We supply guided transport to assembly plants that still move parts racks by hand truck. We need a low automated guided vehicle that drives under a rack, jacks it clear of the floor, carries it along magnetic tape and sets it down.

1. Payload is 150 kg. Its centre may lie up to 150 mm off the middle in any direction, and 200 mm above the rack's underside.
2. The racks exist. Their underside is 430 mm above the floor and their legs leave 700 mm clear. They rest on two cross rails, each 40 mm wide, at 600 mm centres. Lift them at least 25 mm, within 8 seconds.
3. Laden speed is at least 35 m/min, equally in both directions. The vehicle turns on the spot within a 1.2 m circle.
4. Floors are dry indoor concrete at 5 to 40 °C, with slopes to 2° and humps or hollows to 10 mm.
5. It follows our 50 mm tape and 125 kHz floor tags, and stops within 15 mm of its mark.
6. It runs 8 hours on one charge, on a 24 V system. One person changes the battery without lifting gear.
7. It meets ISO 3691-4. It stops before it touches an obstacle, has emergency stops at both ends, holds its load without power, and can be pushed when it is dead.
8. Mass is under 150 kg, the limit of our customers' service tables.
9. We expect 200 a year. Aim for a works cost of 6,500 euros, with no more than 10,000 euros of dedicated tooling.
10. We are a mid-sized vehicle builder with our own machining, sheet-metal, welding, painting and assembly. Regional suppliers offer castings, forgings, plastics, rubber, extrusions, gears, springs, plating and circuit boards. Drives and controls come from catalogues.

---

## What the rack dictates

The rack leaves 430 mm of height and 700 mm of width. I set the lowered top at 410 mm and the stroke at 50 mm, which leaves 20 mm to drive in and lifts the rack 30 mm. The width is 603 mm over the hatch handles.

I estimate the vehicle at 120 kg, so 270 kg moves. On 2° it needs 270 × 9.81 × sin 2° = 92 N, plus about 53 N of rolling drag at 2%. A load 150 mm off centre tilts the top with 1,471 N × 0.15 m = 221 N m.

## Layouts weighed

| Question | Chosen | Rejected, and why |
|---|---|---|
| Drive | Two driven wheels amidships, four castors | One steered drive wheel: it needs a turning head, and must sit off centre to leave room for the lift |
| Wheel contact | Driven wheels on sprung rockers | Wheels fixed to the frame: a 10 mm hollow leaves one hanging between castors |
| Lift | Two screws under a guided top | Scissor: with arms at 10°, 1.8 kN of lift needs 1.8/tan 10° = 10 kN of push |
| Keeping the screws level | One motor and a gear train | Two motors: a second motor and drive, and a tilted top if one stops |
| Shell | Rolled and folded steel | Large moulded covers: their tools would take the tooling allowance |

The cost aim settles the last two rows. It also makes all three motors the same 200 W servo, though the lift needs less.

## Grip that doesn't depend on the load

The castors carry frame and rack. Each 160 mm driven wheel trails 160 mm behind its pivot, with a coil spring halfway. The spring gives 27 N/mm × 21 mm = 570 N, or 285 N at the wheel. With the unit's own weight that is about 330 N. Ten millimetres of floor changes it by 68 N. Rubber stops allow ±4°, which is 11 mm at the wheel.

The pivot lies only 48 mm above the floor, so a braking force shifts just 48/160 = 0.3 of itself onto or off the wheel.

Each wheel gets 0.64 N m × 30 × 0.9 = 17 N m, and the slope needs 145 N/2 × 0.08 m = 5.8 N m. On a hump the wheel carries 405 N, and hard driving forwards raises that to 405/(1 − 0.3 × 0.8) = 533 N. At a grip of 0.8 the tyre then slips at 34 N m, below the reducer's 40 N m. The motor could turn the wheel at 100 rpm; I run it at 72, which is 36 m/min, so that a gentle ramp stops it in time.

An inline motor and reducer is 220 mm long, but only 179 mm lies between rocker and centreline. The reducers are therefore right-angled, with a hollow output on the axle. Two 6004 bearings carry each axle. A sideways shove loads them most: (405 N × 36 mm + 320 N × 80 mm)/24 mm = 1.7 kN on the outer one.

## Lifting level with an eccentric rack

A 25-tooth pinion drives two 50-tooth idlers, and these drive a 25-tooth gear on each Tr20 × 4 screw. Both screws turn at 120 rpm and lift at 8 mm/s. If gears and screws pass on 30%, the force is 14.4 N m × 0.3 × 2π/0.004 m = 6.8 kN. The drive trips at 3 kN; rack and moving parts need about 1.8 kN.

The screws stand 150 mm from the middle, so a rack at the limit puts nearly everything on one: 1.6 kN/189 mm² = 8.5 MPa in the core. The thread's lead angle is 4°, so it holds without power, and the motor has a brake.

Sideways tilt goes to four 20 mm posts, each in two ball bushes 104 mm apart between centres. Each bush takes 221 N m/(4 × 0.104 m) = 531 N, against a rating of 882 N.

The top is 736 × 530 mm, and the rack's rails need 640 mm. Cross tubes at ±295 mm lie almost under those rails.

## A frame from one tube

All tubes are 30 × 30 × 2 mm. If the vehicle rocks on two diagonal castors, one takes about 1.3 kN. Its wheel can trail to 133 mm beyond the lift's cross member: 1,300 × 133/1,900 mm³ = 91 MPa. S235 yields at 235 MPa, but this load comes and goes, so the fatigue of the welds there is still to be worked out. Pads for castors, pivots and lift are machined after welding, since weld distortion would otherwise set the wheels' direction.

## Materials and processes at 200 a year

| Family | Material | Process, and what it asks |
|---|---|---|
| Frame, carrier | S235 tube and plate; battery tray and carrier sheet in DC01 | Sawn, laser cut, welded; vents in tubes, spare metal on pads |
| Shell | DC01, mostly 2 mm | Laser cut, rolled or folded, welded; one bend radius |
| Platform | S235, 5 mm | Laser cut, countersunk |
| Lift plates, beams, clevises, hubs | 6061-T6 | Milled or turned; seats reached from one side where they must agree |
| Axles, housings in steel, spacers | 11SMnPb30 | Turned |
| Screws, gears, pivot pins | C45 | Turned; gears hobbed; gears and pins hardened |
| Lift nuts | Phosphor bronze | Turned, with a grease groove |
| Tyres | TPU | Moulded onto the hub; a groove and twelve pockets lock them |
| Trim, lenses | ABS, acrylic | Laser cut; the trim is bent hot |

The tyre mould is the main dedicated tool. Motors, reducers, bearings, castors, bellows, safety edges, battery and most controls are bought; the controller board is our own design.

## Stopping, power and leads

An obstacle sensor and two corner sensors guard each end. A safety relay has the drives ramp down at 0.6 m/s², on slopes and on the flat alike. From 0.6 m/s, with 0.135 s of delay, that takes 0.08 + 0.30 = 0.38 m, inside a 0.45 m zone. Stop buttons and rubber edges remove power and apply the brakes. These give 2 × 9.6 N m/0.08 m = 240 N, and stop the laden vehicle in 0.08 + 0.20 = 0.28 m, or in 0.08 + 0.33 = 0.41 m down 2°.

The pack holds 25.6 V × 40 Ah = 1,024 Wh. With 10% kept back, 922 Wh at an estimated 110 W lasts 8.4 hours.

The wheel motors' leads hang free near the rocker pivots. The platform needs no cable. Eight plugs join shell and frame.

## Building it and getting back in

Castors and complete drive units go in from below, with the spring nuts run up so the springs are slack. The lift is built on the bench and bolted down through holes in its upper plate. Electrics follow, then the wired shell, battery, bellows, carrier and platform.

The 9 kg battery slides out through the near hatch after seven screws and two plugs. Fuses and drives are behind the far hatch. Removing the shell means taking off platform and carrier first; I accept that because daily work uses the hatches.

## Check against the brief

| Need | Verdict |
|---|---|
| 150 kg, off centre | Static strength and tipping met by the sums, with motor brakes of 0.32 N m; the frame welds' fatigue is open. In a reverse emergency stop with both driven wheels on 10 mm humps, gear friction and rolling drag included, (267 + 53) N/270 kg × 123 kg m = 146 N m tip it against 279 N m. Brakes of 0.64 N m would tip it there, with 267 N m against 257 N m. The vehicle's mass and its centre, taken as 200 mm high, are estimates, so that case and the emergency stop's length, also downhill, are to be tested |
| Rack fit and lift | Met: 20 mm under the rack, about 48 mm each side, 30 mm lift; full stroke in 6.3 s |
| Speed, turning | Met on the flat: 36 m/min either way; 1.06 m circle. Slopes are driven at the same speed, which is to be tested with the ramp |
| Floor and slope | Slope met: three times the torque that it needs, and steady climbing takes a grip of 0.30 at worst, backwards with both driven wheels in a hollow. The driven wheels follow ±11 mm of floor; castors crossing short humps, and 5 to 40 °C, are to be tested |
| Tape, tags, 15 mm stop | A tape sensor under each end and a 125 kHz reader are fitted; following and stopping are to be tested |
| 8 hours, 24 V | 24 V met. 8 hours not shown: 8.4 h rests on an estimate, and a pack 5% down with age or cold falls short. To be tested on the real duty; if the power isn't lower, the pack must grow |
| Battery change | Met: 9 kg, and 410 × 84 mm through a 484 × 94 mm opening |
| Obstacle stop | Ahead, to be tested on the flat, where the ramp needs a grip of 0.26, and down 2°, where it needs 0.44. Missed at the sides, which no sensor watches while the vehicle turns on the spot. Safety-rated sensors must cover both sides, out past the carried rack, without being tripped or blinded by its legs, and stop the turn; their reach is to be worked out, and they add cost. Missed in docking too: below 0.08 m/s the leading end's sensors are passed over, and the bumper stops the vehicle only by touch. Sensing that stays on at the station must be added. The zone ahead must also cover the carried rack's width and overhang; we have yet to ask the buyer for those sizes |
| Emergency stops, ISO 3691-4 | Buttons at both ends: met. The standard's safety levels are still to be assessed |
| Holds load | Met: the brake gives 0.32 N m × 25 = 8 N m; 1.8 kN on a frictionless thread needs 1.1 N m |
| Pushed when dead | Brake release met. The push is about 53 N on the flat and 145 N up 2°, plus the drag of reducers and motors, which is to be measured. Releasing the brakes needs 24 V, and the vehicle parks at 10% to keep some charge for it. For a flat or faulty pack, a hand-held 24 V battery of 2 Ah, not in the model yet, must come with the vehicle; it plugs in beside the release button; at 0.6 A it lasts 3 hours |
| Mass | 120 kg estimated; to be weighed |
| Cost, tooling | Not costed; to be done before release, sensors for sides and docking included, against 6,500 euros and 10,000 of tooling. Common motors, one lift drive and sheet-metal covers serve it |

The weakest point is grip. Stopping forwards down 2° at 0.6 m/s² needs 127 N/(330 − 0.3 × 127) N = 0.44, and 0.57 with both wheels in a 10 mm hollow; a ramp of 1 m/s² would need 0.66 and 0.87. Stiffer springs would grip better but take load off the castors, which resist tipping. The four castors are also fixed to a stiff frame, so on an uneven floor the vehicle stands on three and can rock. If that upsets load or steering in the tests, one end's castors must go on a pivoted beam.

The model that follows still has unwatched sides, and docks with its leading sensors passed over. Please don't release it for work until sensors guard both the sides and docking, and until they, the brakes and the ramp on slopes are tested.

design.py (build123d, millimetres) builds the pieces and their assembly, and ends with product, the parts list, where each made piece names the folder of its shop programs. Its other words: bodies: what moves as one, the first standing still; joins: how the copies of a body hold; joints: a tree, each at 0 in the pose drawn; stops: copies that meet at the end of a range; couples: gears, screws, belts and cables; rolls: how it runs on the floor; springs: their two ends; cables: drawn only; order: each copy with the way it comes from, and how far; show: about six seconds of the product at work; along: threaded on before the wire is fixed; slings: cloth or cord fast to two bodies; carries: the load of its use; yearly: how many are made in a year; spec: the ratings, loads, sizes and flows of such a product; drives: what moves each axis; tools: tool points with their payload; tolerances: datums, sizes and fits that matter, by piece. Part 1 of 4:

FILE: design.py
"""Jacking-lift AGV: tape-guided, two driven wheels on sprung rockers, four castors on the frame, twin-screw lift for 150 kg."""

import math

from build123d import *


# Shell. The front lies at -x; the rear end and the far side are the same turned half round.
SKIN = 2  # sheet of the shell
SKIN_BEND = 2  # inner bend radius
HALF_WIDTH = 298
NOSE_X = 454  # crown of the bowed end
NOSE_R = 700
CORNER_R = 40
SKIRT_Z = 25
DECK_Z = 348
WALL_TOP = DECK_Z - SKIN
DECK_OPENING = (580, 400)
NOSE_CX = NOSE_R - NOSE_X
NOSE_ANGLE = math.degrees(math.asin((HALF_WIDTH - CORNER_R) / (NOSE_R - CORNER_R)))  # here nose and corner are butt welded and ground flush
CORNER_X = NOSE_CX - (NOSE_R - CORNER_R) * math.cos(math.radians(NOSE_ANGLE))
CORNER_Y = HALF_WIDTH - CORNER_R
SLOT_Z = (62, 140)  # floor and roof of the sensor slot
SLOT_BACK_X = 384
SLOT_END_ANGLE = 54  # round the corner
SLOT_CORNER_R = 10
LINER_HALF, LINER_EDGE = 288.5, 286  # half width of the slot's back wall, and of its floor and roof
LIGHT_ANGLE, LIGHT_Z, LIGHT_SLOT = 49, 247, (100, 8)
LENS_T = 3
TRIM_Z, TRIM_H, TRIM_T, TRIM_GAP = 153, 20, 1.5, 1
TAPE_H, TAPE_T = 19, 0.5  # foam tape under the trim
BUTTON_Y, BUTTON_Z, BUTTON_HOLE = 240, 295, 22.3
SERVICE_Y, SERVICE_Z = 150, 215  # switches, charging socket and antenna at the rear
INLET_Y = 190  # for a hand-held battery, between the brake release and the rear stop button
KEY_NOTCH = (3.2, 13)  # wide, and its top over the hole's centre: IEC 60947-5-1, for the lug of a rotary switch
GAUGE_Z, GAUGE_BEZEL, GAUGE_CUT, GAUGE_GLASS, GAUGE_RIM = 310, (62, 34), (57, 29), (42, 14), 2.5
GRILLE_Z, GRILLE_OPENING, GRILLE_T = 237, (74, 84), 3
GRILLE_SLOTS, GRILLE_PITCH, GRILLE_SLOT = 10, 7.5, (62, 4)
SPEAKER_HOLES, SPEAKER_FLANGE_T = 53, 3
SCREEN_Z, SCREEN_OPENING, SCREEN_CUT, SCREEN_HOLES = 262, (146, 106), (120, 93), (131, 80)
SCREEN_GLASS = (95, 54)  # 4.3 inches
TRAY_DEPTH = {"speaker": 11, "screen": 16}  # floor of each recess behind the crown
HATCH, HATCH_Z, HATCH_R, HATCH_GAP = (520, 120), 272, 8, 0.8
HATCH_CUT = (HATCH[0] + 2 * HATCH_GAP, HATCH[1] + 2 * HATCH_GAP, HATCH_R + HATCH_GAP)
HATCH_HOLES = (504, 100)
HATCH_FRAME, HATCH_FRAME_T, HATCH_OPENING, HATCH_SILL_Z = (540, 138), 3, (484, 94), 231
HANDLE, HANDLE_T, HANDLE_HOLES, HANDLE_CUT, HANDLE_BOW = (112, 72), 3, (98, 58), (90, 52), 4
SIDE_HOLE_Z, SIDE_HOLE = 102, 4
BUMPER_X, BUMPER_HALF, BUMPER_Z, BUMPER_H = 500, 288, 38.5, 27
CHANNEL_H, CHANNEL_DEEP, CHANNEL_WALL, CHANNEL_LIP, CHANNEL_ANGLE = 18, 9, 2, 1.5, 20
CHANNEL_SCREW_ANGLES = [6 * k for k in range(-3, 4)]
BUMPER_LEAD_Y, BUMPER_LEAD_HOLE, BUMPER_OUTLET = 252, 10, (7, 4)
OBSTACLE_SENSOR, OBSTACLE_X, OBSTACLE_HOLES = (54, 70, 42), 421, (30, 50)  # deep, wide, high; its middle; its screws
OBSTACLE_LEAD_Z, LEAD_HOLE = 85, 16
OBSTACLE_LAMP, OBSTACLE_LAMP_D = (28, 15), 4  # status lamp, from the window's middle
CORNER_SENSOR_Y, CORNER_SENSOR_Z = 268, 115

# Platform and bellows
PLATFORM, PLATFORM_T, PLATFORM_Z = (736, 530), 5, 410
PLATFORM_SCREWS = [(x, s * 253) for x in (-316, 0, 316) for s in (-1, 1)] + [(s * 356, y) for y in (-213, 0, 213) for s in (-1, 1)]
BELLOWS, BELLOWS_FOLD, BELLOWS_HALF_FOLDS, BELLOWS_CLOTH = (730, 524), 15, 11, 2.5
LOWER_FLANGE_T, UPPER_FLANGE_T = 2, 4
BELLOWS_SCREWS = [(x, s * 232) for x in (-300, 0, 300) for s in (-1, 1)] + [(s * 335, y) for y in (-100, 100) for s in (-1, 1)]
STROKE, OVERTRAVEL = 50, 3

# Frame
TUBE, TUBE_WALL, TUBE_R, VENT = 30, 2, 3, 4
BASE_T = 5
BASE_TOP = SKIRT_Z + BASE_T
BASE_SPINE, BASE_WING = 70, (235, 292)  # half width between the drive units; half length and half width
WHEEL_ROOM = 84  # ahead of this a drive unit drops out whole
READER_BAY = (180, 95)  # start and half width; no steel lies within 50 of the tag reader
FRONT_POST_Y = 50
POST_L = 140
RAIL_Y, RAIL_Z = 185, BASE_TOP + POST_L + TUBE / 2
FRAME_TOP = RAIL_Z + TUBE / 2
CROSS_X, END_X = 205, 310
RAIL_L, CROSS_L = 2 * END_X + TUBE, 2 * RAIL_Y - TUBE
CAP_T = WALL_TOP - FRAME_TOP - POST_L
CASTOR_Y, CASTOR_H, CASTOR_D, CASTOR_W, CASTOR_TRAIL, CASTOR_PLATE, CASTOR_HOLES = 210, 100, 75, 35, 28, 90, 72
CASTOR_CROWN = 3  # the tread meets the floor on a short patch, and swivels lightly
CASTOR_PAD_T = 8
CASTOR_POST_L = RAIL_Z - TUBE / 2 - CASTOR_H - CASTOR_PAD_T
LIFT_PAD, LIFT_BOLT_Y, LIFT_BOLT_HOLE, LIFT_BOLT_ACCESS = (24, 190, 10), 75, 10, 18
BEARER_Y, BEARER_L, BEARER_HOLES = 190, 160, 110
SHELF_Z = FRAME_TOP + TUBE

# Drive units
WHEEL_D, WHEEL_W, WHEEL_Y, TYRE_CROWN = 160, 40, 235, 1
TYRE_KEY_D, TYRE_KEY_Z = 146, (16, 24)  # a groove in the hub that the tyre fills
TYRE_ANCHORS, TYRE_ANCHOR = 12, (6, 3)  # pockets in that groove, across and deep; they carry the torque
AXLE_Z = WHEEL_D / 2
HUB_D, HUB_POCKET, HUB_WEB, HUB_PILOT, HUB_PCD = 148, 134, 8, 24, 46
ROCKER_T, ROCKER_BORE, ROCKER_PCD, ROCKER_SWING = 12, 50, 72, 4
# The four castors carry frame and load. Each driven wheel trails on a rocker, and a spring presses it on the floor with 330 N, give or take 75 over 11 mm of travel either way.
PIVOT = (-160, -32)  # from the axle; it lies low, so that driving and braking shift little load
ROCKER_HEAD, ROCKER_ARM, ROCKER_NOSE = 43, 20, 82  # round the axle; round the pivot; ahead of the pivot
ROCKER_BACK = PIVOT[1] + ROCKER_ARM
BUMP_X, DROOP_X = 12, PIVOT[0] - 68  # the rubber stops, under the side rail and under the pivot pad
SPRING_X = PIVOT[0] / 2
SPRING_WIRE, SPRING_D, SPRING_COILS, SPRING_FREE, SPRING_L = 5, 38, 6.5, 81, 60  # 27 N/mm, 570 N as fitted
SEAT_FLANGE, SEAT_SPIGOT, SEAT_TAP = (40, 4), (SPRING_D - 2 * SPRING_WIRE - 0.5, 6), (6, 12)
SPRING_Z = AXLE_Z + ROCKER_BACK + SEAT_FLANGE[1]
SPRING_POST, SPRING_POST_THREAD, SPRING_POST_HOLE, SPRING_POST_PROUD = (10, 80), 40, 10.2, 2  # its nuts run up far enough to slacken the spring
PRELOAD_NUT = (16, 5)  # across flats, high
BOSS_D, BOSS_L, BOSS_BORE = 26, 50, 18
PIN_D, PIN_L, PIN_GROOVE, RUNNING_PLAY = 16, 80, (15.2, 1.1), 0.03  # groove for DIN 471 16 x 1
CLEVIS, CLEVIS_SLOT, CLEVIS_FLOOR, CLEVIS_HOLES = (60, 72, 50), 52.5, 10, (46, 32)
CLEVIS_DOWELS, CLEVIS_PIN_Z, PIN_GROOVE_Z = 62, 34, CLEVIS[1] / 2 + 0.2
PIVOT_PAD, PIVOT_PAD_X, PIVOT_PAD_Z = (114, 76), -25, AXLE_Z + PIVOT[1] + CLEVIS_PIN_Z  # its middle from the pivot; its underside
PIVOT_POST_L = RAIL_Z - TUBE / 2 - PIVOT_PAD_Z - CASTOR_PAD_T
HOUSING_FLANGE, HOUSING_D, HOUSING_L, HOUSING_SEAT_Z = (86, 8), 54, 44, 2
WHEEL_BEARING, WHEEL_SPACER_L = (20, 42, 12), 12  # 6004
BEARING_SPAN = 2 * WHEEL_BEARING[2] + WHEEL_SPACER_L
HOUSING_GROOVE, AXLE_GROOVE = (44.5, 1.85), (19, 1.3)  # for DIN 472 42 x 1.75 and DIN 471 20 x 1.2
HOUSING_GROOVE_Z, AXLE_GROOVE_Z = HOUSING_SEAT_Z + BEARING_SPAN + 0.1, -BEARING_SPAN - 0.1
AXLE_FLANGE, AXLE_END, AXLE_KEY, AXLE_KEY_Z = (58, 10), (18, 90), (6, 28, 3.5), -70  # key: width, length, depth of its seat
AXLE_COLLAR = 8
RUBBER_STOP, RUBBER_STUD = (20, 10), 15
MOTOR_SQUARE, MOTOR_L, MOTOR_FLANGE_T, MOTOR_PILOT, MOTOR_PCD, MOTOR_SHAFT = 60, 125, 7, 50, 70, (14, 30)  # 60 mm servo flange
MOTOR_SOCKETS, MOTOR_SOCKET_H = (-60, -108), 44
ANGLE_REDUCER_AXIS, ANGLE_REDUCER_INPUT = 65, 65
WHEEL_RATIO, LIFT_RATIO = 30, 25

# Lift
PLATE, PLATE_R, PLATE_WAIST = (560, 190, 15), 15, (220, 60)
LOWER_Z = FRAME_TOP + LIFT_PAD[2]
SPACER = (12, 120, 100)
UPPER_Z = LOWER_Z + PLATE[2] + SPACER[2]
UPPER_TOP = UPPER_Z + PLATE[2]
SPACER_SCREW_Y, DOWEL = 45, (6, 20)
MODULE, GEAR_TEETH, IDLER_TEETH, BACKLASH = 2, 25, 50, 0.12
IDLER_X = MODULE * (GEAR_TEETH + IDLER_TEETH) / 2
SCREW_X = 2 * IDLER_X
GUIDE_X, GUIDE_Y, GUIDE_D, GUIDE_L = 250, 65, 20, 240
POST_FLANGE, POST_BOSS, POST_PCD, POST_PRESS = (54, 10), (30, 25), 42, 0.05  # a drive fit on h6 shafting; it alone keeps the post
POST_BOSS_HOLE, POST_SCREW_HOLE, CARRIER_SCREW_HOLE = 31, 6, 8  # posts and nuts find their places in these before they are tightened
BUSH_D, BUSH_L, BUSH_FLANGE, BUSH_PCD, BUSH_SEAT = 32, 42, (54, 8), 43, 2.9  # LMF20 ball bush
MOTOR_WINDOW, TAP_DEPTH = (100, 70), 17
THRUST_BEARING, THRUST_D, THRUST_FLANGE, THRUST_PCD, THRUST_SPIGOT, THRUST_BORE = (15, 35, 11), 45, (68, 8), 56, 3, 30  # a pair of 7202
THRUST_RECESS, STUD_RECESS = THRUST_SPIGOT + 0.2, 5.5
LOCK_THREAD, LOCK_RELIEF = (15, 1, 7), (13.4, 2.5)  # M15 x 1 for a KM2 nut, and its length
LOCK_Z = 0.5 - 2 * THRUST_BEARING[2]  # where the thrust bearings' journal ends
SCREW_END_TAP, RELIEF_D = (5, 12), 15.2
SCREW_Z = LOWER_Z + THRUST_SPIGOT  # the screw's lower shoulder
TOP_BEARING, IDLER_BEARING = (15, 32, 9), (15, 35, 11)  # 6002, 6202
TOP_BEARING_Z = UPPER_Z + 3
TOP_BEARING_SEAT, TOP_BEARING_LIP = UPPER_TOP - TOP_BEARING_Z + 0.4, 28  # the bearing floats 0.4 over the lip
THREAD_D, THREAD_LEAD, THREAD_ROOT, THREAD_TIP, THREAD_ANGLE = 20, 4, 15.5, 1.4, 30  # Tr20 x 4
NUT_BORE, NUT_ROOT, THREAD_RELIEF = 16, 20.5, 8
THREAD_FROM, THREAD_TO = LOWER_Z + PLATE[2] - SCREW_Z, TOP_BEARING_Z - SCREW_Z
NUT_Z = LOWER_Z + PLATE[2] + OVERTRAVEL
NUT_PHASE = (SCREW_Z + THREAD_FROM + THREAD_LEAD / 2 - NUT_Z) % THREAD_LEAD  # its groove lies on the screw's ridge
NUT_L, NUT_D, NUT_FLANGE, NUT_PCD = SPACER[2] - STROKE - 2 * OVERTRAVEL, 32, (52, 10), 42
BEAM, BEAM_PLAY, BEAM_NUT_HOLE = (64, 112, 20), 0.05, 6
GREASE_WAY, GREASE_RING, GREASE_HOLE, NIPPLE_TAP = 5, (29, 4), 3, (6, 8)  # through the beam, round the nut, and into its thread
GREASE_Z = NUT_FLANGE[1] + BEAM[2] / 2  # on the nut
BEAM_Z = NUT_Z + NUT_FLANGE[1]
SIDE_PLATE_Y, SIDE_PLATE_HOLES = 50, 30
GEAR_Z = TOP_BEARING_Z + TOP_BEARING[2]
GEAR_BORE, GEAR_HUB, GEAR_W, GEAR_KEY = 14, (24, 6), 20, (5, 16, 3)
GEAR_HUB_CHAMFER = 2  # the hub bears on the inner ring alone
GEAR_KEY_Z, GEAR_KEYWAY = 15, 9.3
GEAR_TOP = GEAR_Z + GEAR_HUB[1] + GEAR_W
GEAR_WASHER = (22, 3)
SCREW_TOP = GEAR_TOP - SCREW_Z - 0.5
IDLER_W, IDLER_Z, IDLER_LIP, IDLER_GROOVE, IDLER_HOLES = 18, UPPER_TOP + 4, (29, 2), (37, 1.6), (6, 20, 66)  # lightening holes: count, size, circle
IDLER_GROOVE_Z = IDLER_LIP[1] + IDLER_BEARING[2] + 0.1
STUD_SPIGOT, STUD_COLLAR = (15, 5), (20, 6)
INLINE_REDUCER_L, INLINE_PILOT, INLINE_PCD = 95, 40, 52
COUNTERBORE = {5: (10, 6), 6: (11, 6.5)}
CARRIER_SHEET_T = 2
CARRIER_Z = PLATFORM_Z - PLATFORM_T - CARRIER_SHEET_T - TUBE / 2
CARRIER_Y, CARRIER_X, CARRIER_RAIL_L, CARRIER_ARM_L = 105, 295, 670, 112
CARRIER_TIE_L = 2 * CARRIER_Y - TUBE
CARRIER_PAD, CARRIER_PAD_X, GEAR_NOTCH = (162, 2 * CARRIER_Y + TUBE - 10, 9), 200, (96, 64)
PAD_Z = CARRIER_Z - TUBE / 2 - CARRIER_PAD[2]
SIDE_PLATE = (50, 12, PAD_Z - BEAM_Z - BEAM[2])
FLAG_T, FLAG_W, FLAG_DROP, FLAG_FOOT, FLAG_HOLE_X, FLAG_HOLES = 1.5, 72, 14, 15, 24.5, 56
FLAG_X = SCREW_X - BEAM[0] / 2 - 2 * FLAG_T  # the face that the switches see
SWITCH_BRACKET, SWITCH_FOOT, SWITCH_BRACKET_X, SWITCH_HOLES, SWITCH_SLOT = (97, 56), 26, 100, 40, (16, 12.4)  # high, wide; its foot; its face
SWITCH_Z = (BEAM_Z + BEAM[2] + FLAG_T - FLAG_DROP, BEAM_Z + BEAM[2] + FLAG_T + STROKE)

# Electrics
BATTERY, BATTERY_Y = (410, 160, 84), -182  # 25.6 V 40 Ah
BATTERY_WALL, BATTERY_PLAY, BATTERY_EAR, BATTERY_SCREW_X, BATTERY_SCREW_Z = 46, 2, (236, 10), 225, 28
TRAY_APRON, TRAY_LIP, TRAY_LIP_ANGLE = 17, 12, 15  # the floor runs out to the hatch, and its lip dips under the sill
BATTERY_SOCKET_Z, BATTERY_SOCKET_L, CHARGE_SOCKET_Y = 62, 12, -50
BATTERY_PLUG_SIZE, BATTERY_PLUG_X = (40, 18, 38), 180  # it faces the hatch
ELECTRIC_T = 3
ELECTRIC_PLATE, ELECTRIC_Y = (580, 158), 204
# Places count from the middle of the electrical plate; the fuses lie toward the far hatch, at +y.
DRIVE_X, DRIVE, DRIVE_HOLES = (-273, -232, -178), (34, 100, 76), 126
DRIVE_SOCKET_X, DRIVE_SOCKET_H, DRIVE_SOCKET_Z = 7, 6, {"motor": 18, "limit": 38, "supply": 58}
DRIVE_CHAINS = {"safety": (-40, -26), "can": (-7, 7), "logic": (26, 40)}  # sockets on top, in and out
BOARD_X, BOARD, BOARD_R, BOARD_HOLE, STANDOFF_L = -34, (140, 100, 1.6), 3, 3.2, 10
BOARD_FIXINGS = [(x, y) for x in (-65, 0, 65) for y in (-45, 45)]
BOARD_PLUGS = {"supply": (60, 25), "relay": (60, 0), "wifi": (60, -22), "can": (-60, 25), "front": (-38, -42), "rear": (38, -42), "floor": (-13, -40), "battery": (13, -40)}
RELAY_X, RELAY, RELAY_HOLES, RELAY_STEP = -132, (45, 100, 70), 112, 15
MODULE_X, MODULE_Y, MODULE_BOX, MODULE_HOLES = 252, 38, (44, 64, 26), 56  # converter and Wi-Fi client
POWER_AT = {"block": (66, 34), "terminals": (108, 34), "logic fuse": (135, 50), "fuse": (166, 34), "contactor": (110, -44), "precharge": (170, -44)}
POWER_HOLES = {"block": 70, "terminals": 70, "logic fuse": 36, "fuse": 70, "contactor": 70, "precharge": 52}
FUSE_HOLDER, FUSE_STUDS, STUD_D, STUD_H = (30, 56, 24), [(0, 18), (0, -18)], 9, 8
CONTACTOR, CONTACTOR_STUDS = (56, 50, 56), [(15, 0), (-15, 0)]
BLOCK, BLOCK_STUDS = (46, 58, 22), [(14, -18), (0, -18), (-14, -18), (-10, 18), (10, 18)]
LOGIC_FUSE, PRECHARGE, TERMINALS = (16, 22, 26), (30, 40, 22), (24, 56, 22)
CABLE_BRACKET_X, CABLE_BRACKET_Y, CABLE_BRACKET, CABLE_BRACKET_HOLE = (-95, 0), 123, (26, 26, 53), 13  # foot and shelf, width, height
SUPPLY_CLIP, TRUNK_CLIP, CLIP_BASE, CLIP_WALL = (23.4, 7.2), (16, 6.2), (18, 2), 1.2  # room for the cables, wide and high
JUNCTION, JUNCTION_Z, JUNCTION_HOLES, JUNCTION_SOCKET = (20, 176, 24), 120, 160, (9, 5)
JUNCTION_PORTS, JUNCTION_LOW_PORTS, JUNCTION_TRUNK = [20 * k - 70 for k in range(8)], (0, 60), 12  # on top; underneath; between the two at each end
FLOOR_SENSOR_H, TAPE_SENSOR, TAG_READER, FLOOR_SENSOR_HOLES = 19, (30, 150), (70, 90), 60
FLOOR_SENSOR_Z = SKIRT_Z + FLOOR_SENSOR_H
HANGER_T, HANGER_W, HANGER_FOOT, HANGER_REACH, HANGER_HOLES, HANGER_SLOT = 3, 110, 42, 29, 90, 16  # the slots set a sensor's height by 5 either way

# Standard parts: head diameter, head height, key, by thread
CLEARANCE = {3: 3.4, 4: 4.5, 5: 5.5, 6: 6.6, 8: 9, 10: 11}
PITCH = {3: 0.5, 4: 0.7, 5: 0.8, 6: 1, 8: 1.25, 10: 1.5}
CAP_HEAD = {4: (7, 4, 3), 5: (8.5, 5, 4), 6: (10, 6, 5), 8: (13, 8, 6)}
BUTTON_HEAD = {3: (5.7, 1.65, 2), 4: (7.6, 2.2, 2.5), 5: (9.5, 2.75, 3), 6: (10.5, 3.3, 4), 8: (14, 4.4, 5)}
SUNK_HEAD = {3: (6.72, 1.86, 2), 4: (8.96, 2.48, 2.5)}
CLINCH_HOLE, CLINCH_BODY = {3: 4.2, 4: 5.4, 5: 6.4}, {3: (6.3, 1.5), 4: (7.9, 2), 5: (8.7, 2)}
RIVET_NUT_HOLE, RIVET_NUT_HEAD = 7, (10, 1)  # M5
NUT_FACE = TUBE / 2 + RIVET_NUT_HEAD[1]  # from a tube's axis to a rivet nut's face
WIDE_M3, WIDE_M4 = 3.6, 5
GROMMET_FLANGE, GROMMET_BORE = (21, 2), 12
LEAD_IN = 0.5  # chamfer at the mouth of a seat
PRESS = 0.01  # on the seat of a bearing's turning ring, ground to k5 on a shaft and N6 in a bore; a shoulder and a nut or circlip locate it

LOW = (Align.CENTER, Align.CENTER, Align.MIN)
HIGH = (Align.CENTER, Align.CENTER, Align.MAX)
CUT = Mode.SUBTRACT
UP, DOWN = (0, 0, 1), (0, 0, -1)


# Patterns, places and sketches that several pieces share

def polar(r, angle, centre=(0, 0)):
    return centre[0] + r * math.cos(math.radians(angle)), centre[1] + r * math.sin(math.radians(angle))


def circle_of(pcd, count=4, start=45, centre=(0, 0)):
    return [polar(pcd / 2, start + 360 * k / count, centre) for k in range(count)]


def corners(a, b, centre=(0, 0)):
    return [(centre[0] + i * a / 2, centre[1] + j * b / 2) for i in (-1, 1) for j in (-1, 1)]


def pair_x(span, centre=(0, 0)):
    return [(centre[0] + s * span / 2, centre[1]) for s in (-1, 1)]


def pair_y(span, centre=(0, 0)):
    return [(centre[0], centre[1] + s * span / 2) for s in (-1, 1)]


def spot(x, y, z, way=UP):
    """A place whose z points along way."""
    return Location(Plane((x, y, z), x_dir=(0, 1, 0) if way[0] else (1, 0, 0), z_dir=way))


def spots(points, z, way=UP):
    return [spot(x, y, z, way) for x, y in points]


def on_wall(centre, radius, angle, z):
    """A place on a round wall of the front end, z outward and y up; the angle counts from straight ahead toward +y."""
    x, y = polar(radius, 180 - angle, centre)
    return Location(Plane((x, y, z), x_dir=(*polar(1, 270 - angle), 0), z_dir=(*polar(1, 180 - angle), 0)))


def on_nose(y, z):
    return on_wall((NOSE_CX, 0), NOSE_R, math.degrees(math.asin(y / NOSE_R)), z)


def on_corner(side, angle, z):
    return on_wall((CORNER_X, side * CORNER_Y), CORNER_R, side * angle, z)


def sagitta(half, radius=NOSE_R - SKIN):
    return radius - math.sqrt(radius**2 - half**2)


def end_plan(inset=0):
    """The front half of the body from above, inset from its outer face."""
    with BuildSketch() as plan:
        with BuildLine():
            Polyline(*[(x, s * (HALF_WIDTH - inset)) for x, s in ((CORNER_X, -1), (0, -1), (0, 1), (CORNER_X, 1))])
            for s in (-1, 1):
                ThreePointArc(*[polar(CORNER_R - inset, 180 - s * a, (CORNER_X, s * CORNER_Y)) for a in (90, 60, NOSE_ANGLE)])
            ThreePointArc(*[polar(NOSE_R - inset, 180 + a, (NOSE_CX, 0)) for a in (-NOSE_ANGLE, 0, NOSE_ANGLE)])
        make_face()
    return plan.sketch


def body_plan(inset=0):
    with BuildSketch() as plan:
        add(end_plan(inset))
        mirror(about=Plane.YZ)
    return plan.sketch


def rounded_outline(points):
    """A polygon of (x, y, corner radius)."""
    with BuildSketch() as outline:
        Polygon(*[p[:2] for p in points], align=None)
        for x, y, r in points:
            if r:
                fillet(outline.vertices().sort_by_distance((x, y, 0))[0], r)
    return outline.sketch


def folded(points, t, r, plane):
    """The section of a folded sheet: points follow one face, the metal lies to their left."""
    ways = [(Vector(b) - Vector(a)).normalized() for a, b in zip(points, points[1:])]
    lefts = [Vector(-w.Y, w.X) * t for w in ways]
    turns = [0, *(a.cross(b).Z for a, b in zip(ways, ways[1:])), 0]
    shifts = [lefts[0], *((a + b) / (1 + a.dot(b) / t**2) for a, b in zip(lefts, lefts[1:])), lefts[-1]]
    face = [(*p, (r + t if turn > 0 else r) if turn else 0) for p, turn in zip(points, turns)]
    back = [(p[0] + s.X, p[1] + s.Y, (r if turn > 0 else r + t) if turn else 0) for p, s, turn in zip(points, shifts, turns)]
    return plane * rounded_outline(face + back[::-1])


def half_section(steps):
    """Half the section of a turned piece about z, from (diameter, z) or (diameter, z, chamfer)."""
    with BuildSketch(Plane.XZ) as section:
        points = [Vector(s[0] / 2, s[1]) for s in steps]
        outline = []
        for k, (p, s) in enumerate(zip(points, steps)):
            outline += [p + (q - p).normalized() * s[2] for q in (points[k - 1], points[(k + 1) % len(points)])] if len(s) > 2 else [p]
        Polygon(*outline, align=None)
    return section.sketch


def rims(builder, d):
    return builder.edges().filter_by(GeomType.CIRCLE).filter_by(lambda e: abs(e.radius - d / 2) < 0.01)


def gear_outline(teeth):
    """Involute teeth of 20 degrees, the first on +x."""
    # The roots are drawn without the fillet that the hob leaves
    pitch, alpha = MODULE * teeth / 2, math.radians(20)
    base, tip, root = pitch * math.cos(alpha), pitch + MODULE, pitch - 1.25 * MODULE
    involute = lambda r: math.tan(math.acos(base / r)) - math.acos(base / r)
    half = lambda r: math.degrees((math.pi * MODULE / 2 - BACKLASH) / (2 * pitch) + involute(pitch) - involute(max(r, base)))
    start = max(base, root)
    with BuildSketch() as outline:
        with BuildLine():
            for k in range(teeth):
                a = 360 * k / teeth
                for s in (-1, 1):
                    ThreePointArc(*[polar(r, a + s * half(r)) for r in (start, pitch, tip)])
                    if start > root:
                        Line(polar(root, a + s * half(root)), polar(start, a + s * half(start)))
                ThreePointArc(*[polar(tip, a + s * half(tip)) for s in (-1, 0, 1)])
                ThreePointArc(*[polar(root, a + b) for b in (half(root), 180 / teeth, 360 / teeth - half(root))])
        make_face()
    return outline.sketch


def thread_grooves(floor_d, mouth_d, z, turns):
    """Turns of the trapezoidal groove, right-handed; the first starts on +x at height z."""
    flare = abs(mouth_d - floor_d) / 2 * math.tan(math.radians(THREAD_ANGLE / 2))
    with BuildSketch(Plane.XZ) as groove:
        Polygon((floor_d / 2, -THREAD_TIP / 2), (mouth_d / 2, -THREAD_TIP / 2 - flare), (mouth_d / 2, THREAD_TIP / 2 + flare), (floor_d / 2, THREAD_TIP / 2), align=None)
    turn = Solid.sweep(groove.sketch.face(), Edge.make_helix(THREAD_LEAD, THREAD_LEAD, floor_d / 2), is_frenet=True)
    return [Pos(0, 0, z + k * THREAD_LEAD) * turn for k in range(turns)]


SHELL_SCREWS = corners(2 * END_X, 2 * RAIL_Y)
SHELL_SCREW_HOLE = 8  # 1 mm of float for the scatter of two weldments, yet narrower than the M6 head
CASTORS = corners(2 * END_X, 2 * CASTOR_Y)
LOWER_POSTS = pair_y(2 * FRONT_POST_Y, (-CROSS_X, 0)) + pair_y(2 * RAIL_Y, (CROSS_X, 0))
CLEVISES, SPRINGS = pair_y(2 * RAIL_Y, (PIVOT[0], 0)), pair_y(2 * RAIL_Y, (SPRING_X, 0))
GUIDES = corners(2 * GUIDE_X, 2 * GUIDE_Y)
BUSH_SCREWS = [p for g in GUIDES for p in circle_of(BUSH_PCD, centre=g)]
LIFT_SCREWS, IDLERS, DOWELS = pair_x(2 * SCREW_X), pair_x(2 * IDLER_X), pair_x(2 * CROSS_X)
LIFT_BOLTS = corners(2 * CROSS_X, 2 * LIFT_BOLT_Y)
SPACER_SCREWS = corners(2 * CROSS_X, 2 * SPACER_SCREW_Y)
THRUST_SCREWS = [p for c in LIFT_SCREWS for p in circle_of(THRUST_PCD, centre=c)]
SIDE_PLATES = corners(2 * SCREW_X, 2 * SIDE_PLATE_Y)
SIDE_PLATE_SCREWS = [p for c in SIDE_PLATES for p in pair_x(SIDE_PLATE_HOLES, c)]
BEAM_SCREWS, FLAG_SCREWS = corners(SIDE_PLATE_HOLES, 2 * SIDE_PLATE_Y), pair_y(FLAG_HOLES, (-FLAG_HOLE_X, 0))
SWITCH_BRACKET_SCREWS = pair_y(SWITCH_HOLES, (SWITCH_BRACKET_X - SWITCH_FOOT + 8, 0))
ELECTRIC_PLATE_SCREWS = corners(2 * CROSS_X, BEARER_HOLES, (0, BEARER_Y - ELECTRIC_Y))
DRIVE_SCREWS = [p for x in DRIVE_X for p in pair_y(DRIVE_HOLES, (x, 0))]
MODULES = pair_y(2 * MODULE_Y, (MODULE_X, 0))
CABLE_BRACKETS = [(x, CABLE_BRACKET_Y - ELECTRIC_Y) for x in CABLE_BRACKET_X]
POWER_FEET = {name: (pair_x if name == "contactor" else pair_y)(span) for name, span in POWER_HOLES.items()}
UNIT_SCREWS = (DRIVE_SCREWS + pair_y(RELAY_HOLES, (RELAY_X, 0)) + [p for c in MODULES for p in pair_x(MODULE_HOLES, c)] + [(x, y + CABLE_BRACKET_HOLE) for x, y in CABLE_BRACKETS]
               + [(x + dx, y + dy) for name, (x, y) in POWER_AT.items() for dx, dy in POWER_FEET[name]])
BOARD_SCREWS = [(BOARD_X + x, y) for x, y in BOARD_FIXINGS]
CHANNEL_SCREWS = [on_wall((NOSE_CX, 0), NOSE_R, a, BUMPER_Z) for a in CHANNEL_SCREW_ANGLES]
FRONT_HOLES = [(y, BUTTON_Z) for y in (-BUTTON_Y, BUTTON_Y)]
ROTARY_HOLES = [(SERVICE_Y, SERVICE_Z)]  # main switch
REAR_HOLES = FRONT_HOLES + ROTARY_HOLES + [(-SERVICE_Y, BUTTON_Z), (SERVICE_Y, BUTTON_Z), (-SERVICE_Y, SERVICE_Z), (-INLET_Y, BUTTON_Z)]  # then brake release, charging socket, antenna and release inlet


# Shell

def about_nose(section, angle):
    """A section turned about the nose's centre, through angle to each side."""
    with BuildPart() as rail:
        with BuildSketch(Plane((NOSE_CX, 0, 0), x_dir=(*polar(1, 180 - angle), 0), z_dir=(*polar(1, 90 - angle), 0))):
            Polygon(*[(NOSE_R + x, z) for x, z in section], align=None)
        revolve(axis=Axis((NOSE_CX, 0, 0), UP), revolution_arc=2 * angle)
    return rail.part


def bowed_wall(bottom, top):
    return about_nose([(-SKIN, bottom), (0, bottom), (0, top), (-SKIN, top)], NOSE_ANGLE)


def end_panel(round_holes, windows):
    """The rolled nose above the sensor slot. round_holes: (y, z); windows: (z, width, height) on the crown."""
    with BuildPart() as panel:
        add(bowed_wall(SLOT_Z[1], WALL_TOP))
        for z, width, height in windows:
            with Locations(on_nose(0, z)):
                Box(width, height, 8 * SKIN, mode=CUT)
        with Locations(*[on_nose(y, z) for y, z in round_holes]):
            Hole(BUTTON_HOLE / 2, 2 * SKIN)
    return panel.part


FRONT_WINDOWS = [(GAUGE_Z, *GAUGE_CUT), (GRILLE_Z, *GRILLE_OPENING)]
REAR_WINDOWS = [(SCREEN_Z, *SCREEN_OPENING)]


def make_front_panel():
    return end_panel(FRONT_HOLES, FRONT_WINDOWS)


def make_rear_panel():
    with BuildPart() as panel:
        add(end_panel(REAR_HOLES, REAR_WINDOWS))
        with Locations(*[on_nose(y, z) for y, z in ROTARY_HOLES]):
            Box(*KEY_NOTCH, 4 * SKIN, align=(Align.CENTER, Align.MIN, Align.CENTER), mode=CUT)
    return panel.part


def make_sill():
    with BuildPart() as sill:
        add(bowed_wall(SKIRT_Z, SLOT_Z[0]))
        with Locations(on_nose(BUMPER_LEAD_Y, BUMPER_Z)):
            Hole(BUMPER_LEAD_HOLE / 2, 2 * SKIN)
        with Locations(*CHANNEL_SCREWS):
            Hole(CLINCH_HOLE[3] / 2, 2 * SKIN)
    return sill.part


def make_side_panel():
    centre = (CORNER_X, -CORNER_Y)
    with BuildPart() as panel:
        with BuildSketch(Plane.XY.offset(SKIRT_Z)):  # the front half, with its corner
            with BuildLine():
                for r in (CORNER_R, CORNER_R - SKIN):
                    ThreePointArc(*[polar(r, 180 + a, centre) for a in (NOSE_ANGLE, 60, 90)])
                Line(*[polar(r, 180 + NOSE_ANGLE, centre) for r in (CORNER_R, CORNER_R - SKIN)])
                Polyline((CORNER_X, -HALF_WIDTH), (0, -HALF_WIDTH), (0, SKIN - HALF_WIDTH), (CORNER_X, SKIN - HALF_WIDTH))
            make_face()
        extrude(amount=WALL_TOP - SKIRT_Z, dir=UP)
        with BuildSketch(Plane.XY.offset(SLOT_Z[0])):  # end of the sensor slot
            Polygon(centre, *[polar(2 * CORNER_R, 180 + a, centre) for a in (0, SLOT_END_ANGLE)], align=None)
        extrude(amount=SLOT_Z[1] - SLOT_Z[0], dir=UP, mode=CUT)
        fillet(panel.edges().filter_by(lambda e: abs(e.length - SKIN) < 0.01).filter_by_position(Axis.Z, *SLOT_Z).group_by(Axis.X)[-1], SLOT_CORNER_R)
        with BuildSketch(Plane(on_corner(-1, LIGHT_ANGLE, LIGHT_Z))):
            SlotOverall(*LIGHT_SLOT, rotation=90)
        extrude(amount=2 * SKIN, both=True, mode=CUT)
        mirror(about=Plane.YZ)
        with BuildSketch(Plane.XZ.offset(HALF_WIDTH)):
            with Locations((0, HATCH_Z)):
                RectangleRounded(*HATCH_CUT)
            with Locations((0, SIDE_HOLE_Z)):
                Circle(SIDE_HOLE / 2)
        extrude(amount=-SKIN, mode=CUT)
    return panel.part


def make_deck():
    with BuildPart() as deck:
        with BuildSketch():
            add(body_plan())
            RectangleRounded(*DECK_OPENING, 20, mode=CUT)
        extrude(amount=SKIN)
        with Locations(*SHELL_SCREWS):
            Hole(SHELL_SCREW_HOLE / 2)
        with Locations(*BELLOWS_SCREWS):
            Hole(CLINCH_HOLE[4] / 2)
    return deck.part


def make_slot_liner():
    back, (floor, roof) = -SLOT_BACK_X, SLOT_Z
    with BuildPart() as liner:
        extrude(folded([(-NOSE_X, roof), (back, roof), (back, floor), (-NOSE_X, floor)], SKIN, SKIN_BEND, Plane.XZ), amount=HALF_WIDTH, both=True)
        extrude(end_plan(SKIN), amount=DECK_Z, dir=UP, mode=Mode.INTERSECT)
        with Locations(*[(back, s * (LINER_EDGE + 10), 0) for s in (-1, 1)]):  # the bends end square
            Box(CORNER_R, 20, DECK_Z, align=LOW, mode=CUT)
        with Locations((back + SKIN / 2, 0, (floor + roof) / 2)):
            Box(SKIN, 2 * LINER_HALF, roof - floor - 2 * SKIN_BEND)
        with Locations(*[spot(back, y, CORNER_SENSOR_Z, (1, 0, 0)) for y in (-CORNER_SENSOR_Y, CORNER_SENSOR_Y)]):
            Hole(12.2 / 2, 2 * SKIN)
        with Locations(spot(back, 0, OBSTACLE_LEAD_Z, (1, 0, 0))):
            Hole(LEAD_HOLE / 2, 2 * SKIN)
        with Locations(*[spot(back, y, JUNCTION_Z, (1, 0, 0)) for _, y in pair_y(JUNCTION_HOLES)]):
            Hole(WIDE_M4 / 2, 2 * SKIN)
        with Locations(*spots(corners(*OBSTACLE_HOLES, (-OBSTACLE_X, 0)), floor)):
            Hole(CLEARANCE[4] / 2, 2 * SKIN)
    return liner.part


def recess_tray(opening, depth):
    """A shallow tray behind an opening in the crown, in the wall's own coordinates; its rims follow the bow."""
    half = [size / 2 + SKIN_BEND for size in opening]
    edges = [-SKIN - sagitta(half[0] + SKIN), 0]
    with BuildPart() as tray:
        for plane, h, rim, width in zip((Plane.XZ, Plane.YZ), half, edges, opening[::-1]):
            extrude(folded([(-h - SKIN, rim), (-h - SKIN, -depth - SKIN), (h + SKIN, -depth - SKIN), (h + SKIN, rim)], SKIN, SKIN_BEND, plane), amount=width / 2, both=True)
        with Locations((0, 0, -NOSE_R)):
            Cylinder(NOSE_R - SKIN, 4 * half[1], rotation=(90, 0, 90), mode=Mode.INTERSECT)
    return tray.part


def make_speaker_tray():
    with BuildPart() as tray:
        add(recess_tray(GRILLE_OPENING, TRAY_DEPTH["speaker"]))
        with BuildSketch():
            speaker_opening()
        extrude(amount=-NOSE_R, mode=CUT)
        with Locations(*corners(SPEAKER_HOLES, SPEAKER_HOLES)):
            Hole(CLEARANCE[3] / 2)
    return tray.part


def speaker_opening():
    RectangleRounded(64, 44, 3)
    RectangleRounded(44, 72, 3)


def make_screen_tray():
    with BuildPart() as tray:
        add(recess_tray(SCREEN_OPENING, TRAY_DEPTH["screen"]))
        Box(*SCREEN_CUT, NOSE_R, mode=CUT)
        with Locations(*corners(*SCREEN_HOLES)):
            Hole(CLEARANCE[3] / 2)
    return tray.part


def make_grille():
    with BuildPart() as grille:
        with BuildSketch():
            RectangleRounded(GRILLE_OPENING[0] - 1, GRILLE_OPENING[1] - 1, 1)
            for k in range(GRILLE_SLOTS):
                y = (k - (GRILLE_SLOTS - 1) / 2) * GRILLE_PITCH
                with Locations((0, y)):  # shorter beside the screws
                    SlotOverall(SPEAKER_HOLES - 9 if abs(abs(y) - SPEAKER_HOLES / 2) < 2 else GRILLE_SLOT[0], GRILLE_SLOT[1], mode=CUT)
        extrude(amount=GRILLE_T)
        with Locations(*corners(SPEAKER_HOLES, SPEAKER_HOLES)):
            Hole(3 / 2)
    return grille.part


def make_hatch_frame():
    with BuildPart() as frame:
        with BuildSketch():
            RectangleRounded(*HATCH_FRAME, 10)
            with Locations((0, HATCH_SILL_Z + HATCH_OPENING[1] / 2 - HATCH_Z)):
                RectangleRounded(*HATCH_OPENING, 4, mode=CUT)
        extrude(amount=HATCH_FRAME_T)
        with Locations(*corners(*HATCH_HOLES)):
            Hole(3 / 2)
    return frame.part


def make_hatch():
    with BuildPart() as hatch:
        with BuildSketch():
            RectangleRounded(*HATCH, HATCH_R)
            RectangleRounded(*HANDLE_CUT, 6, mode=CUT)
        extrude(amount=SKIN)
        with Locations(*spots(corners(*HATCH_HOLES), SKIN)):
            CounterSinkHole(WIDE_M3 / 2, SUNK_HEAD[3][0] / 2, counter_sink_angle=90)
        with Locations(*corners(*HANDLE_HOLES)):
            Hole(CLEARANCE[4] / 2)
    return hatch.part


def waist_band(standoff, t, height):
    with BuildPart() as band:
        with BuildSketch():
            add(body_plan(-standoff - t))
            add(body_plan(-standoff), mode=CUT)
            with Locations((0, HALF_WIDTH)):  # butt joint on the far side
                Rectangle(TRIM_GAP, 4 * SKIN, mode=CUT)
        extrude(amount=height)
    return band.part


def make_trim():
    return waist_band(TAPE_T, TRIM_T, TRIM_H)


def make_lens():
    with BuildPart() as lens:
        with BuildSketch():
            SlotOverall(LIGHT_SLOT[0] - 0.5, LIGHT_SLOT[1] - 0.5, rotation=90)
        extrude(amount=LENS_T)
    return lens.part


def channel_section():
    """Outward from the shell, and up: a C with two lips."""
    h, w, lip = CHANNEL_H / 2, CHANNEL_WALL, CHANNEL_LIP
    upper = [(0, h), (CHANNEL_DEEP, h), (CHANNEL_DEEP, h - w - lip), (CHANNEL_DEEP - w, h - w - lip), (CHANNEL_DEEP - w, h - w), (w, h - w)]
    return upper + [(x, -z) for x, z in upper[::-1]]


def make_bumper_channel():
    with BuildPart() as channel:
        add(about_nose(channel_section(), CHANNEL_ANGLE))
        with Locations(*[Pos(0, 0, -BUMPER_Z) * place for place in CHANNEL_SCREWS]):
            Hole(WIDE_M3 / 2, 2 * CHANNEL_WALL)
    return channel.part


# Frame

def tube(length, holes=(), vent_at=0):
    """Square tube along x with a vent for welding. holes: (x, direction of the wall, diameter)."""
    with BuildPart() as member:
        with BuildSketch(Plane.YZ):
            RectangleRounded(TUBE, TUBE, TUBE_R)
            RectangleRounded(TUBE - 2 * TUBE_WALL, TUBE - 2 * TUBE_WALL, TUBE_R - TUBE_WALL, mode=CUT)
        extrude(amount=length / 2, both=True)
        for x, way, d in [(vent_at, DOWN, VENT), *holes]:
            with Locations(spot(x, way[1] * TUBE / 2, way[2] * TUBE / 2, way)):
                Hole(d / 2, 2 * TUBE_WALL)
    return member.part


RAIL_HOLES = [(BUMP_X, DOWN, RIVET_NUT_HOLE), (SPRING_X, DOWN, SPRING_POST_HOLE), (SPRING_X, UP, SPRING_POST_HOLE)]
RAIL_VENT = 100
END_MEMBER_HOLES = [(x, (0, s, 0), RIVET_NUT_HOLE) for x, _ in pair_x(HANGER_HOLES) for s in (-1, 1)]
BEARER_NUT_HOLES = [(x, UP, RIVET_NUT_HOLE) for x, _ in pair_x(BEARER_HOLES)]
BEARER_VENT = 35


def make_side_rail():
    return tube(RAIL_L, RAIL_HOLES, RAIL_VENT)


def make_cross_member():
    return tube(CROSS_L)


def make_end_member():
    return tube(CROSS_L, END_MEMBER_HOLES)


def make_post():
    return tube(POST_L)


def make_castor_post():
    return tube(CASTOR_POST_L)


def make_pivot_post():
    return tube(PIVOT_POST_L)


def make_spring_post():
    d, length = SPRING_POST
    with BuildPart() as post:
        revolve(half_section([(0, 0), (d, 0, 1), (d, length, 0.5), (0, length)]), Axis.Z)
    return post.part


def make_bearer():
    return tube(BEARER_L, BEARER_NUT_HOLES, BEARER_VENT)


def make_base_plate():
    (end, wing), (bay_x, bay_y) = BASE_WING, READER_BAY
    half = [(-end, BASE_SPINE), (WHEEL_ROOM, BASE_SPINE), (WHEEL_ROOM, wing), (end, wing), (end, bay_y), (bay_x, bay_y)]
    with BuildPart() as base:
        extrude(rounded_outline([(x, -y, 8) for x, y in half] + [(x, y, 8) for x, y in half[::-1]]), amount=BASE_T)
    return base.part


def make_castor_pad():
    with BuildPart() as pad:
        with BuildSketch():
            RectangleRounded(CASTOR_PLATE + 4, CASTOR_PLATE + 4, 8)
        extrude(amount=CASTOR_PAD_T)
        with Locations(*corners(CASTOR_HOLES, CASTOR_HOLES)):
            Hole(8 / 2)
    return pad.part


def make_pivot_pad():
    with BuildPart() as pad:
        with BuildSketch():
            with Locations((PIVOT_PAD_X, 0)):
                RectangleRounded(*PIVOT_PAD, 4)
        extrude(amount=CASTOR_PAD_T)
        with Locations((DROOP_X - PIVOT[0], 0)):
            Hole(5 / 2)
        with Locations(*corners(*CLEVIS_HOLES)):
            Hole(6 / 2)
        with Locations(*pair_y(CLEVIS_DOWELS)):
            Hole(DOWEL[0] / 2)
    return pad.part


def make_lift_pad():
    with BuildPart() as pad:
        with BuildSketch():
            RectangleRounded(*LIFT_PAD[:2], 3)
        extrude(amount=LIFT_PAD[2])
        with Locations(*pair_y(2 * LIFT_BOLT_Y)):
            Hole(8 / 2)
    return pad.part


def make_post_cap():
    with BuildPart() as cap:
        with BuildSketch():
            RectangleRounded(TUBE, TUBE, TUBE_R)
        extrude(amount=CAP_T)
        Hole(6 / 2)
    return cap.part


def make_battery_tray():
    wall, front, back = BATTERY[0] / 2 + BATTERY_PLAY + SKIN, -BATTERY[1] / 2, BATTERY[1] / 2 + SKIN
    bend = SKIN + SKIN_BEND
    with BuildPart() as tray:
        extrude(folded([(-wall, BATTERY_WALL), (-wall, 0), (wall, 0), (wall, BATTERY_WALL)], SKIN, SKIN_BEND, Plane.XZ.offset(-front - bend)), amount=back - front - 2 * bend, dir=(0, 1, 0))
        brink = (front - TRAY_APRON, 0)
        extrude(folded([polar(TRAY_LIP, 180 + TRAY_LIP_ANGLE, brink), brink, (back, 0), (back, BATTERY_WALL)], SKIN, SKIN_BEND, Plane.YZ), amount=wall - bend, both=True)  # lip, floor and rear stop
        for side in (-1, 1):  # ears for the retaining plate
            line = [(side * BATTERY_EAR[0], front), (side * (wall - SKIN), front), (side * (wall - SKIN), 0)]
            extrude(folded(line[::-side], SKIN, SKIN_BEND, Plane.XY.offset(BATTERY_EAR[1])), amount=BATTERY_WALL - BATTERY_EAR[1], dir=UP)
        with Locations(*[spot(x, front, BATTERY_SCREW_Z, (0, 1, 0)) for x, _ in pair_x(2 * BATTERY_SCREW_X)]):
            Hole(CLINCH_HOLE[5] / 2, 2 * SKIN)
    return tray.part


def make_retaining_plate():
    with BuildPart() as plate:
        with BuildSketch():
            RectangleRounded(2 * BATTERY_EAR[0], 30, 5)
        extrude(amount=SKIN)
        with GridLocations(BATTERY_SCREW_X, 0, 3, 1):
            Hole(CLEARANCE[5] / 2 + 0.5)
    return plate.part


def make_sensor_bracket():
    drop = RAIL_Z - FLOOR_SENSOR_Z
    with BuildPart() as bracket:
        extrude(folded([(0, drop + TUBE / 2), (0, 0), (HANGER_FOOT, 0)], HANGER_T, HANGER_T, Plane.XZ), amount=HANGER_W / 2, both=True)
        with Locations(*pair_y(FLOOR_SENSOR_HOLES, (HANGER_REACH, 0))):
            Hole(WIDE_M4 / 2)
        with BuildSketch(Plane.YZ):
            with Locations(*pair_x(HANGER_HOLES, (0, drop))):
                SlotOverall(HANGER_SLOT, CLEARANCE[5] + 0.5, rotation=90)
        extrude(amount=HANGER_T, mode=CUT)
    return bracket.part


def make_cable_bracket():
    reach, width, height = CABLE_BRACKET
    with BuildPart() as bracket:
        extrude(folded([(-reach, 0), (0, 0), (0, height - SKIN), (reach, height - SKIN)], SKIN, SKIN_BEND, Plane.XZ), amount=width / 2, both=True)
        with Locations((-CABLE_BRACKET_HOLE, 0)):
            Hole(CLEARANCE[4] / 2)
    return bracket.part


def make_electrical_plate():
    with BuildPart() as plate:
        with BuildSketch():
            RectangleRounded(*ELECTRIC_PLATE, 6)
        extrude(amount=ELECTRIC_T)
        for points, d in ((ELECTRIC_PLATE_SCREWS, CLEARANCE[5] + 1), (UNIT_SCREWS, CLINCH_HOLE[4]), (BOARD_SCREWS, CLEARANCE[3])):
            with Locations(*points):
                Hole(d / 2)
    return plate.part


def make_controller_board():
    with BuildPart() as board:
        with BuildSketch():
            RectangleRounded(*BOARD[:2], BOARD_R)
        extrude(amount=BOARD[2])
        with Locations(*BOARD_FIXINGS):
            Hole(BOARD_HOLE / 2)
    return board.part


# Drive units

def stop_face(x, stop_z, swing):
    """At x, the height of a rocker's face that lies flat on a rubber stop after that swing; stop_z: the stop's foot, over the floor."""
    cos, sin = polar(1, swing)
    return PIVOT[1] + (stop_z - RUBBER_STOP[1] - AXLE_Z - PIVOT[1] - (x - PIVOT[0]) * sin) / cos


def make_rocker():
    nose, belly = PIVOT[0] - ROCKER_NOSE, PIVOT[1] - ROCKER_ARM
    tip = stop_face(nose, PIVOT_PAD_Z, -ROCKER_SWING)
    horn = [(x, stop_face(x, RAIL_Z - NUT_FACE, ROCKER_SWING), 3) for x in (ROCKER_HEAD, 0)]
    outline = [(nose, PIVOT[1], 5), (PIVOT[0] - ROCKER_ARM, belly, 20), (PIVOT[0] + ROCKER_ARM, belly, 0), (ROCKER_HEAD, -ROCKER_HEAD, 30), *horn,
               (-ROCKER_HEAD, ROCKER_HEAD / 2, 30), (-ROCKER_HEAD, ROCKER_BACK, 10), (nose + (ROCKER_BACK - tip) / math.tan(math.radians(ROCKER_SWING)), ROCKER_BACK, 0), (nose, tip, 2)]
    with BuildPart() as rocker:
        extrude(rounded_outline(outline), amount=ROCKER_T / 2, both=True)
        with Locations(spot(SPRING_X, ROCKER_BACK, 0, (0, 1, 0))):
            Hole(SEAT_TAP[0] / 2, SEAT_TAP[1])
        for points, d in (([(0, 0)], ROCKER_BORE), ([PIVOT], BOSS_D), (circle_of(ROCKER_PCD), CLEARANCE[6])):
            with Locations(*points):
                Hole(d / 2)
        chamfer(rims(rocker, ROCKER_BORE), LEAD_IN)
    return rocker.part

def make_wheel_spring():
    return make_ring(SPRING_D - 2 * SPRING_WIRE, SPRING_D, SPRING_L)


def spring_seat(bore):
    """The spring stands on z = 0, round the spigot."""
    (flange_d, flange_t), (spigot_d, spigot_l) = SEAT_FLANGE, SEAT_SPIGOT
    with BuildPart() as seat:
        revolve(half_section([(bore, -flange_t), (flange_d, -flange_t), (flange_d, 0, 0.5), (spigot_d, 0), (spigot_d, spigot_l, 1), (bore, spigot_l)]), Axis.Z)
    return seat.part


def make_lower_spring_seat():
    return spring_seat(CLEARANCE[SEAT_TAP[0]])


def make_upper_spring_seat():
    return spring_seat(CLEARANCE[SPRING_POST[0]])


def make_pivot_boss():
    with BuildPart() as boss:
        revolve(half_section([(BOSS_BORE, -BOSS_L / 2, 0.5), (BOSS_D - 0.1, -BOSS_L / 2, 0.5), (BOSS_D - 0.1, BOSS_L / 2, 0.5), (BOSS_BORE, BOSS_L / 2, 0.5)]), Axis.Z)
    return boss.part


def make_pivot_pin():
    d, (groove_d, groove_w), cheek = PIN_D - RUNNING_PLAY, PIN_GROOVE, PIN_GROOVE_Z
    half = [(d, cheek), (groove_d, cheek), (groove_d, cheek + groove_w), (d, cheek + groove_w), (d, PIN_L / 2, 0.8), (0, PIN_L / 2)]
    with BuildPart() as pin:
        revolve(half_section([(s[0], -s[1], *s[2:]) for s in half[::-1]] + half), Axis.Z)
    return pin.part


def make_clevis():
    with BuildPart() as clevis:
        Box(*CLEVIS, align=LOW)
        with Locations((0, 0, CLEVIS_FLOOR)):
            Box(CLEVIS[0], CLEVIS_SLOT, CLEVIS[2], align=LOW, mode=CUT)
        with Locations(*[spot(0, s * CLEVIS[1] / 2, CLEVIS_PIN_Z, (0, s, 0)) for s in (-1, 1)]):
            CounterSinkHole(PIN_D / 2, PIN_D / 2 + LEAD_IN, CLEVIS[1] / 2, 90)
        with Locations(*corners(*CLEVIS_HOLES)):
            Hole(CLEARANCE[6] / 2)
        with Locations(*spots(pair_y(CLEVIS_DOWELS), 0, DOWN)):
            Hole(DOWEL[0] / 2, DOWEL[1] - CASTOR_PAD_T)
    return clevis.part


def make_bearing_housing():
    (flange_d, flange_t), bore, (groove_d, groove_w) = HOUSING_FLANGE, WHEEL_BEARING[1], HOUSING_GROOVE
    groove_z, pilot = HOUSING_GROOVE_Z, ROCKER_BORE - 0.03
    with BuildPart() as housing:
        revolve(half_section([(bore - 6, -5), (pilot, -5, 0.8), (pilot, 0), (flange_d, 0, 0.5), (flange_d, flange_t, 0.5), (HOUSING_D, flange_t), (HOUSING_D, HOUSING_L, 0.5),
                              (bore, HOUSING_L, 0.8), (bore, groove_z + groove_w), (groove_d, groove_z + groove_w), (groove_d, groove_z), (bore, groove_z), (bore, HOUSING_SEAT_Z), (bore - 6, HOUSING_SEAT_Z)]), Axis.Z)
        with Locations(*circle_of(ROCKER_PCD)):
            Hole(CLEARANCE[6] / 2)
    return housing.part


def make_bearing_spacer():
    with BuildPart() as spacer:
        revolve(half_section([(WHEEL_BEARING[0] + 0.2, 0), (25, 0, 0.3), (25, WHEEL_SPACER_L, 0.3), (WHEEL_BEARING[0] + 0.2, WHEEL_SPACER_L)]), Axis.Z)
    return spacer.part


def make_axle():
    journal, (groove_d, groove_w), (flange_d, flange_t), end = WHEEL_BEARING[0] + PRESS, AXLE_GROOVE, AXLE_FLANGE, AXLE_END[0] - 0.02
    groove_z, face = AXLE_GROOVE_Z, AXLE_COLLAR + flange_t
    with BuildPart() as axle:
        revolve(half_section([(0, -AXLE_END[1]), (end, -AXLE_END[1], 1), (end, groove_z - 4), (journal, groove_z - 4, 0.5), (journal, groove_z - groove_w), (groove_d, groove_z - groove_w), (groove_d, groove_z), (journal, groove_z),
                              (journal, 0), (26, 0, 0.3), (26, AXLE_COLLAR), (flange_d, AXLE_COLLAR, 0.5), (flange_d, face, 0.5), (HUB_PILOT - 0.04, face), (HUB_PILOT - 0.04, face + 6, 1), (0, face + 6)]), Axis.Z)
        with BuildSketch(Plane.YZ.offset(AXLE_END[0] / 2 - AXLE_KEY[2])):
            with Locations((0, AXLE_KEY_Z)):
                SlotOverall(AXLE_KEY[1], AXLE_KEY[0], rotation=90)
        extrude(amount=AXLE_KEY[0], mode=CUT)
        with Locations(*circle_of(HUB_PCD, 6, 0)):
            Hole(6 / 2)
    return axle.part


TYRE_KEY = [(HUB_D, TYRE_KEY_Z[0]), (TYRE_KEY_D, TYRE_KEY_Z[0]), (TYRE_KEY_D, TYRE_KEY_Z[1]), (HUB_D, TYRE_KEY_Z[1])]
TYRE_POCKETS = [Rot(0, 0, 360 * k / TYRE_ANCHORS) * spot(TYRE_KEY_D / 2, 0, WHEEL_W / 2, (1, 0, 0)) for k in range(TYRE_ANCHORS)]


def make_wheel_hub():
    with BuildPart() as hub:
        revolve(half_section([(HUB_POCKET, 0, 1), (HUB_D, 0), *TYRE_KEY, (HUB_D, WHEEL_W), (HUB_PILOT, WHEEL_W, 0.5), (HUB_PILOT, WHEEL_W - HUB_WEB, 0.5), (HUB_POCKET, WHEEL_W - HUB_WEB)]), Axis.Z)
        with Locations(*circle_of(HUB_PCD, 6, 0)):
            Hole(CLEARANCE[6] / 2)
        with Locations(*TYRE_POCKETS):
            Hole(TYRE_ANCHOR[0] / 2, TYRE_ANCHOR[1])
    return hub.part


def make_tyre():
    with BuildPart() as tyre:
        with BuildSketch(Plane.XZ) as section:
            with BuildLine():
                edge = WHEEL_D / 2 - TYRE_CROWN
                Polyline((edge, 0), (HUB_D / 2, 0), *[(d / 2, z) for d, z in TYRE_KEY], (HUB_D / 2, WHEEL_W), (edge, WHEEL_W))
                ThreePointArc((edge, WHEEL_W), (WHEEL_D / 2, WHEEL_W / 2), (edge, 0))
            make_face()
            fillet(section.vertices().group_by(Axis.X)[-1], 3)
        revolve(axis=Axis.Z)
        with Locations(*TYRE_POCKETS):
            Cylinder(TYRE_ANCHOR[0] / 2, 2 * TYRE_ANCHOR[1])
    return tyre.part


# Lift

def lift_plate_outline():
    with BuildSketch() as outline:
        RectangleRounded(*PLATE[:2], PLATE_R)
        with Locations(*pair_y(PLATE[1])):  # waist
            RectangleRounded(*PLATE_WAIST, 15, mode=CUT)
    return outline.sketch
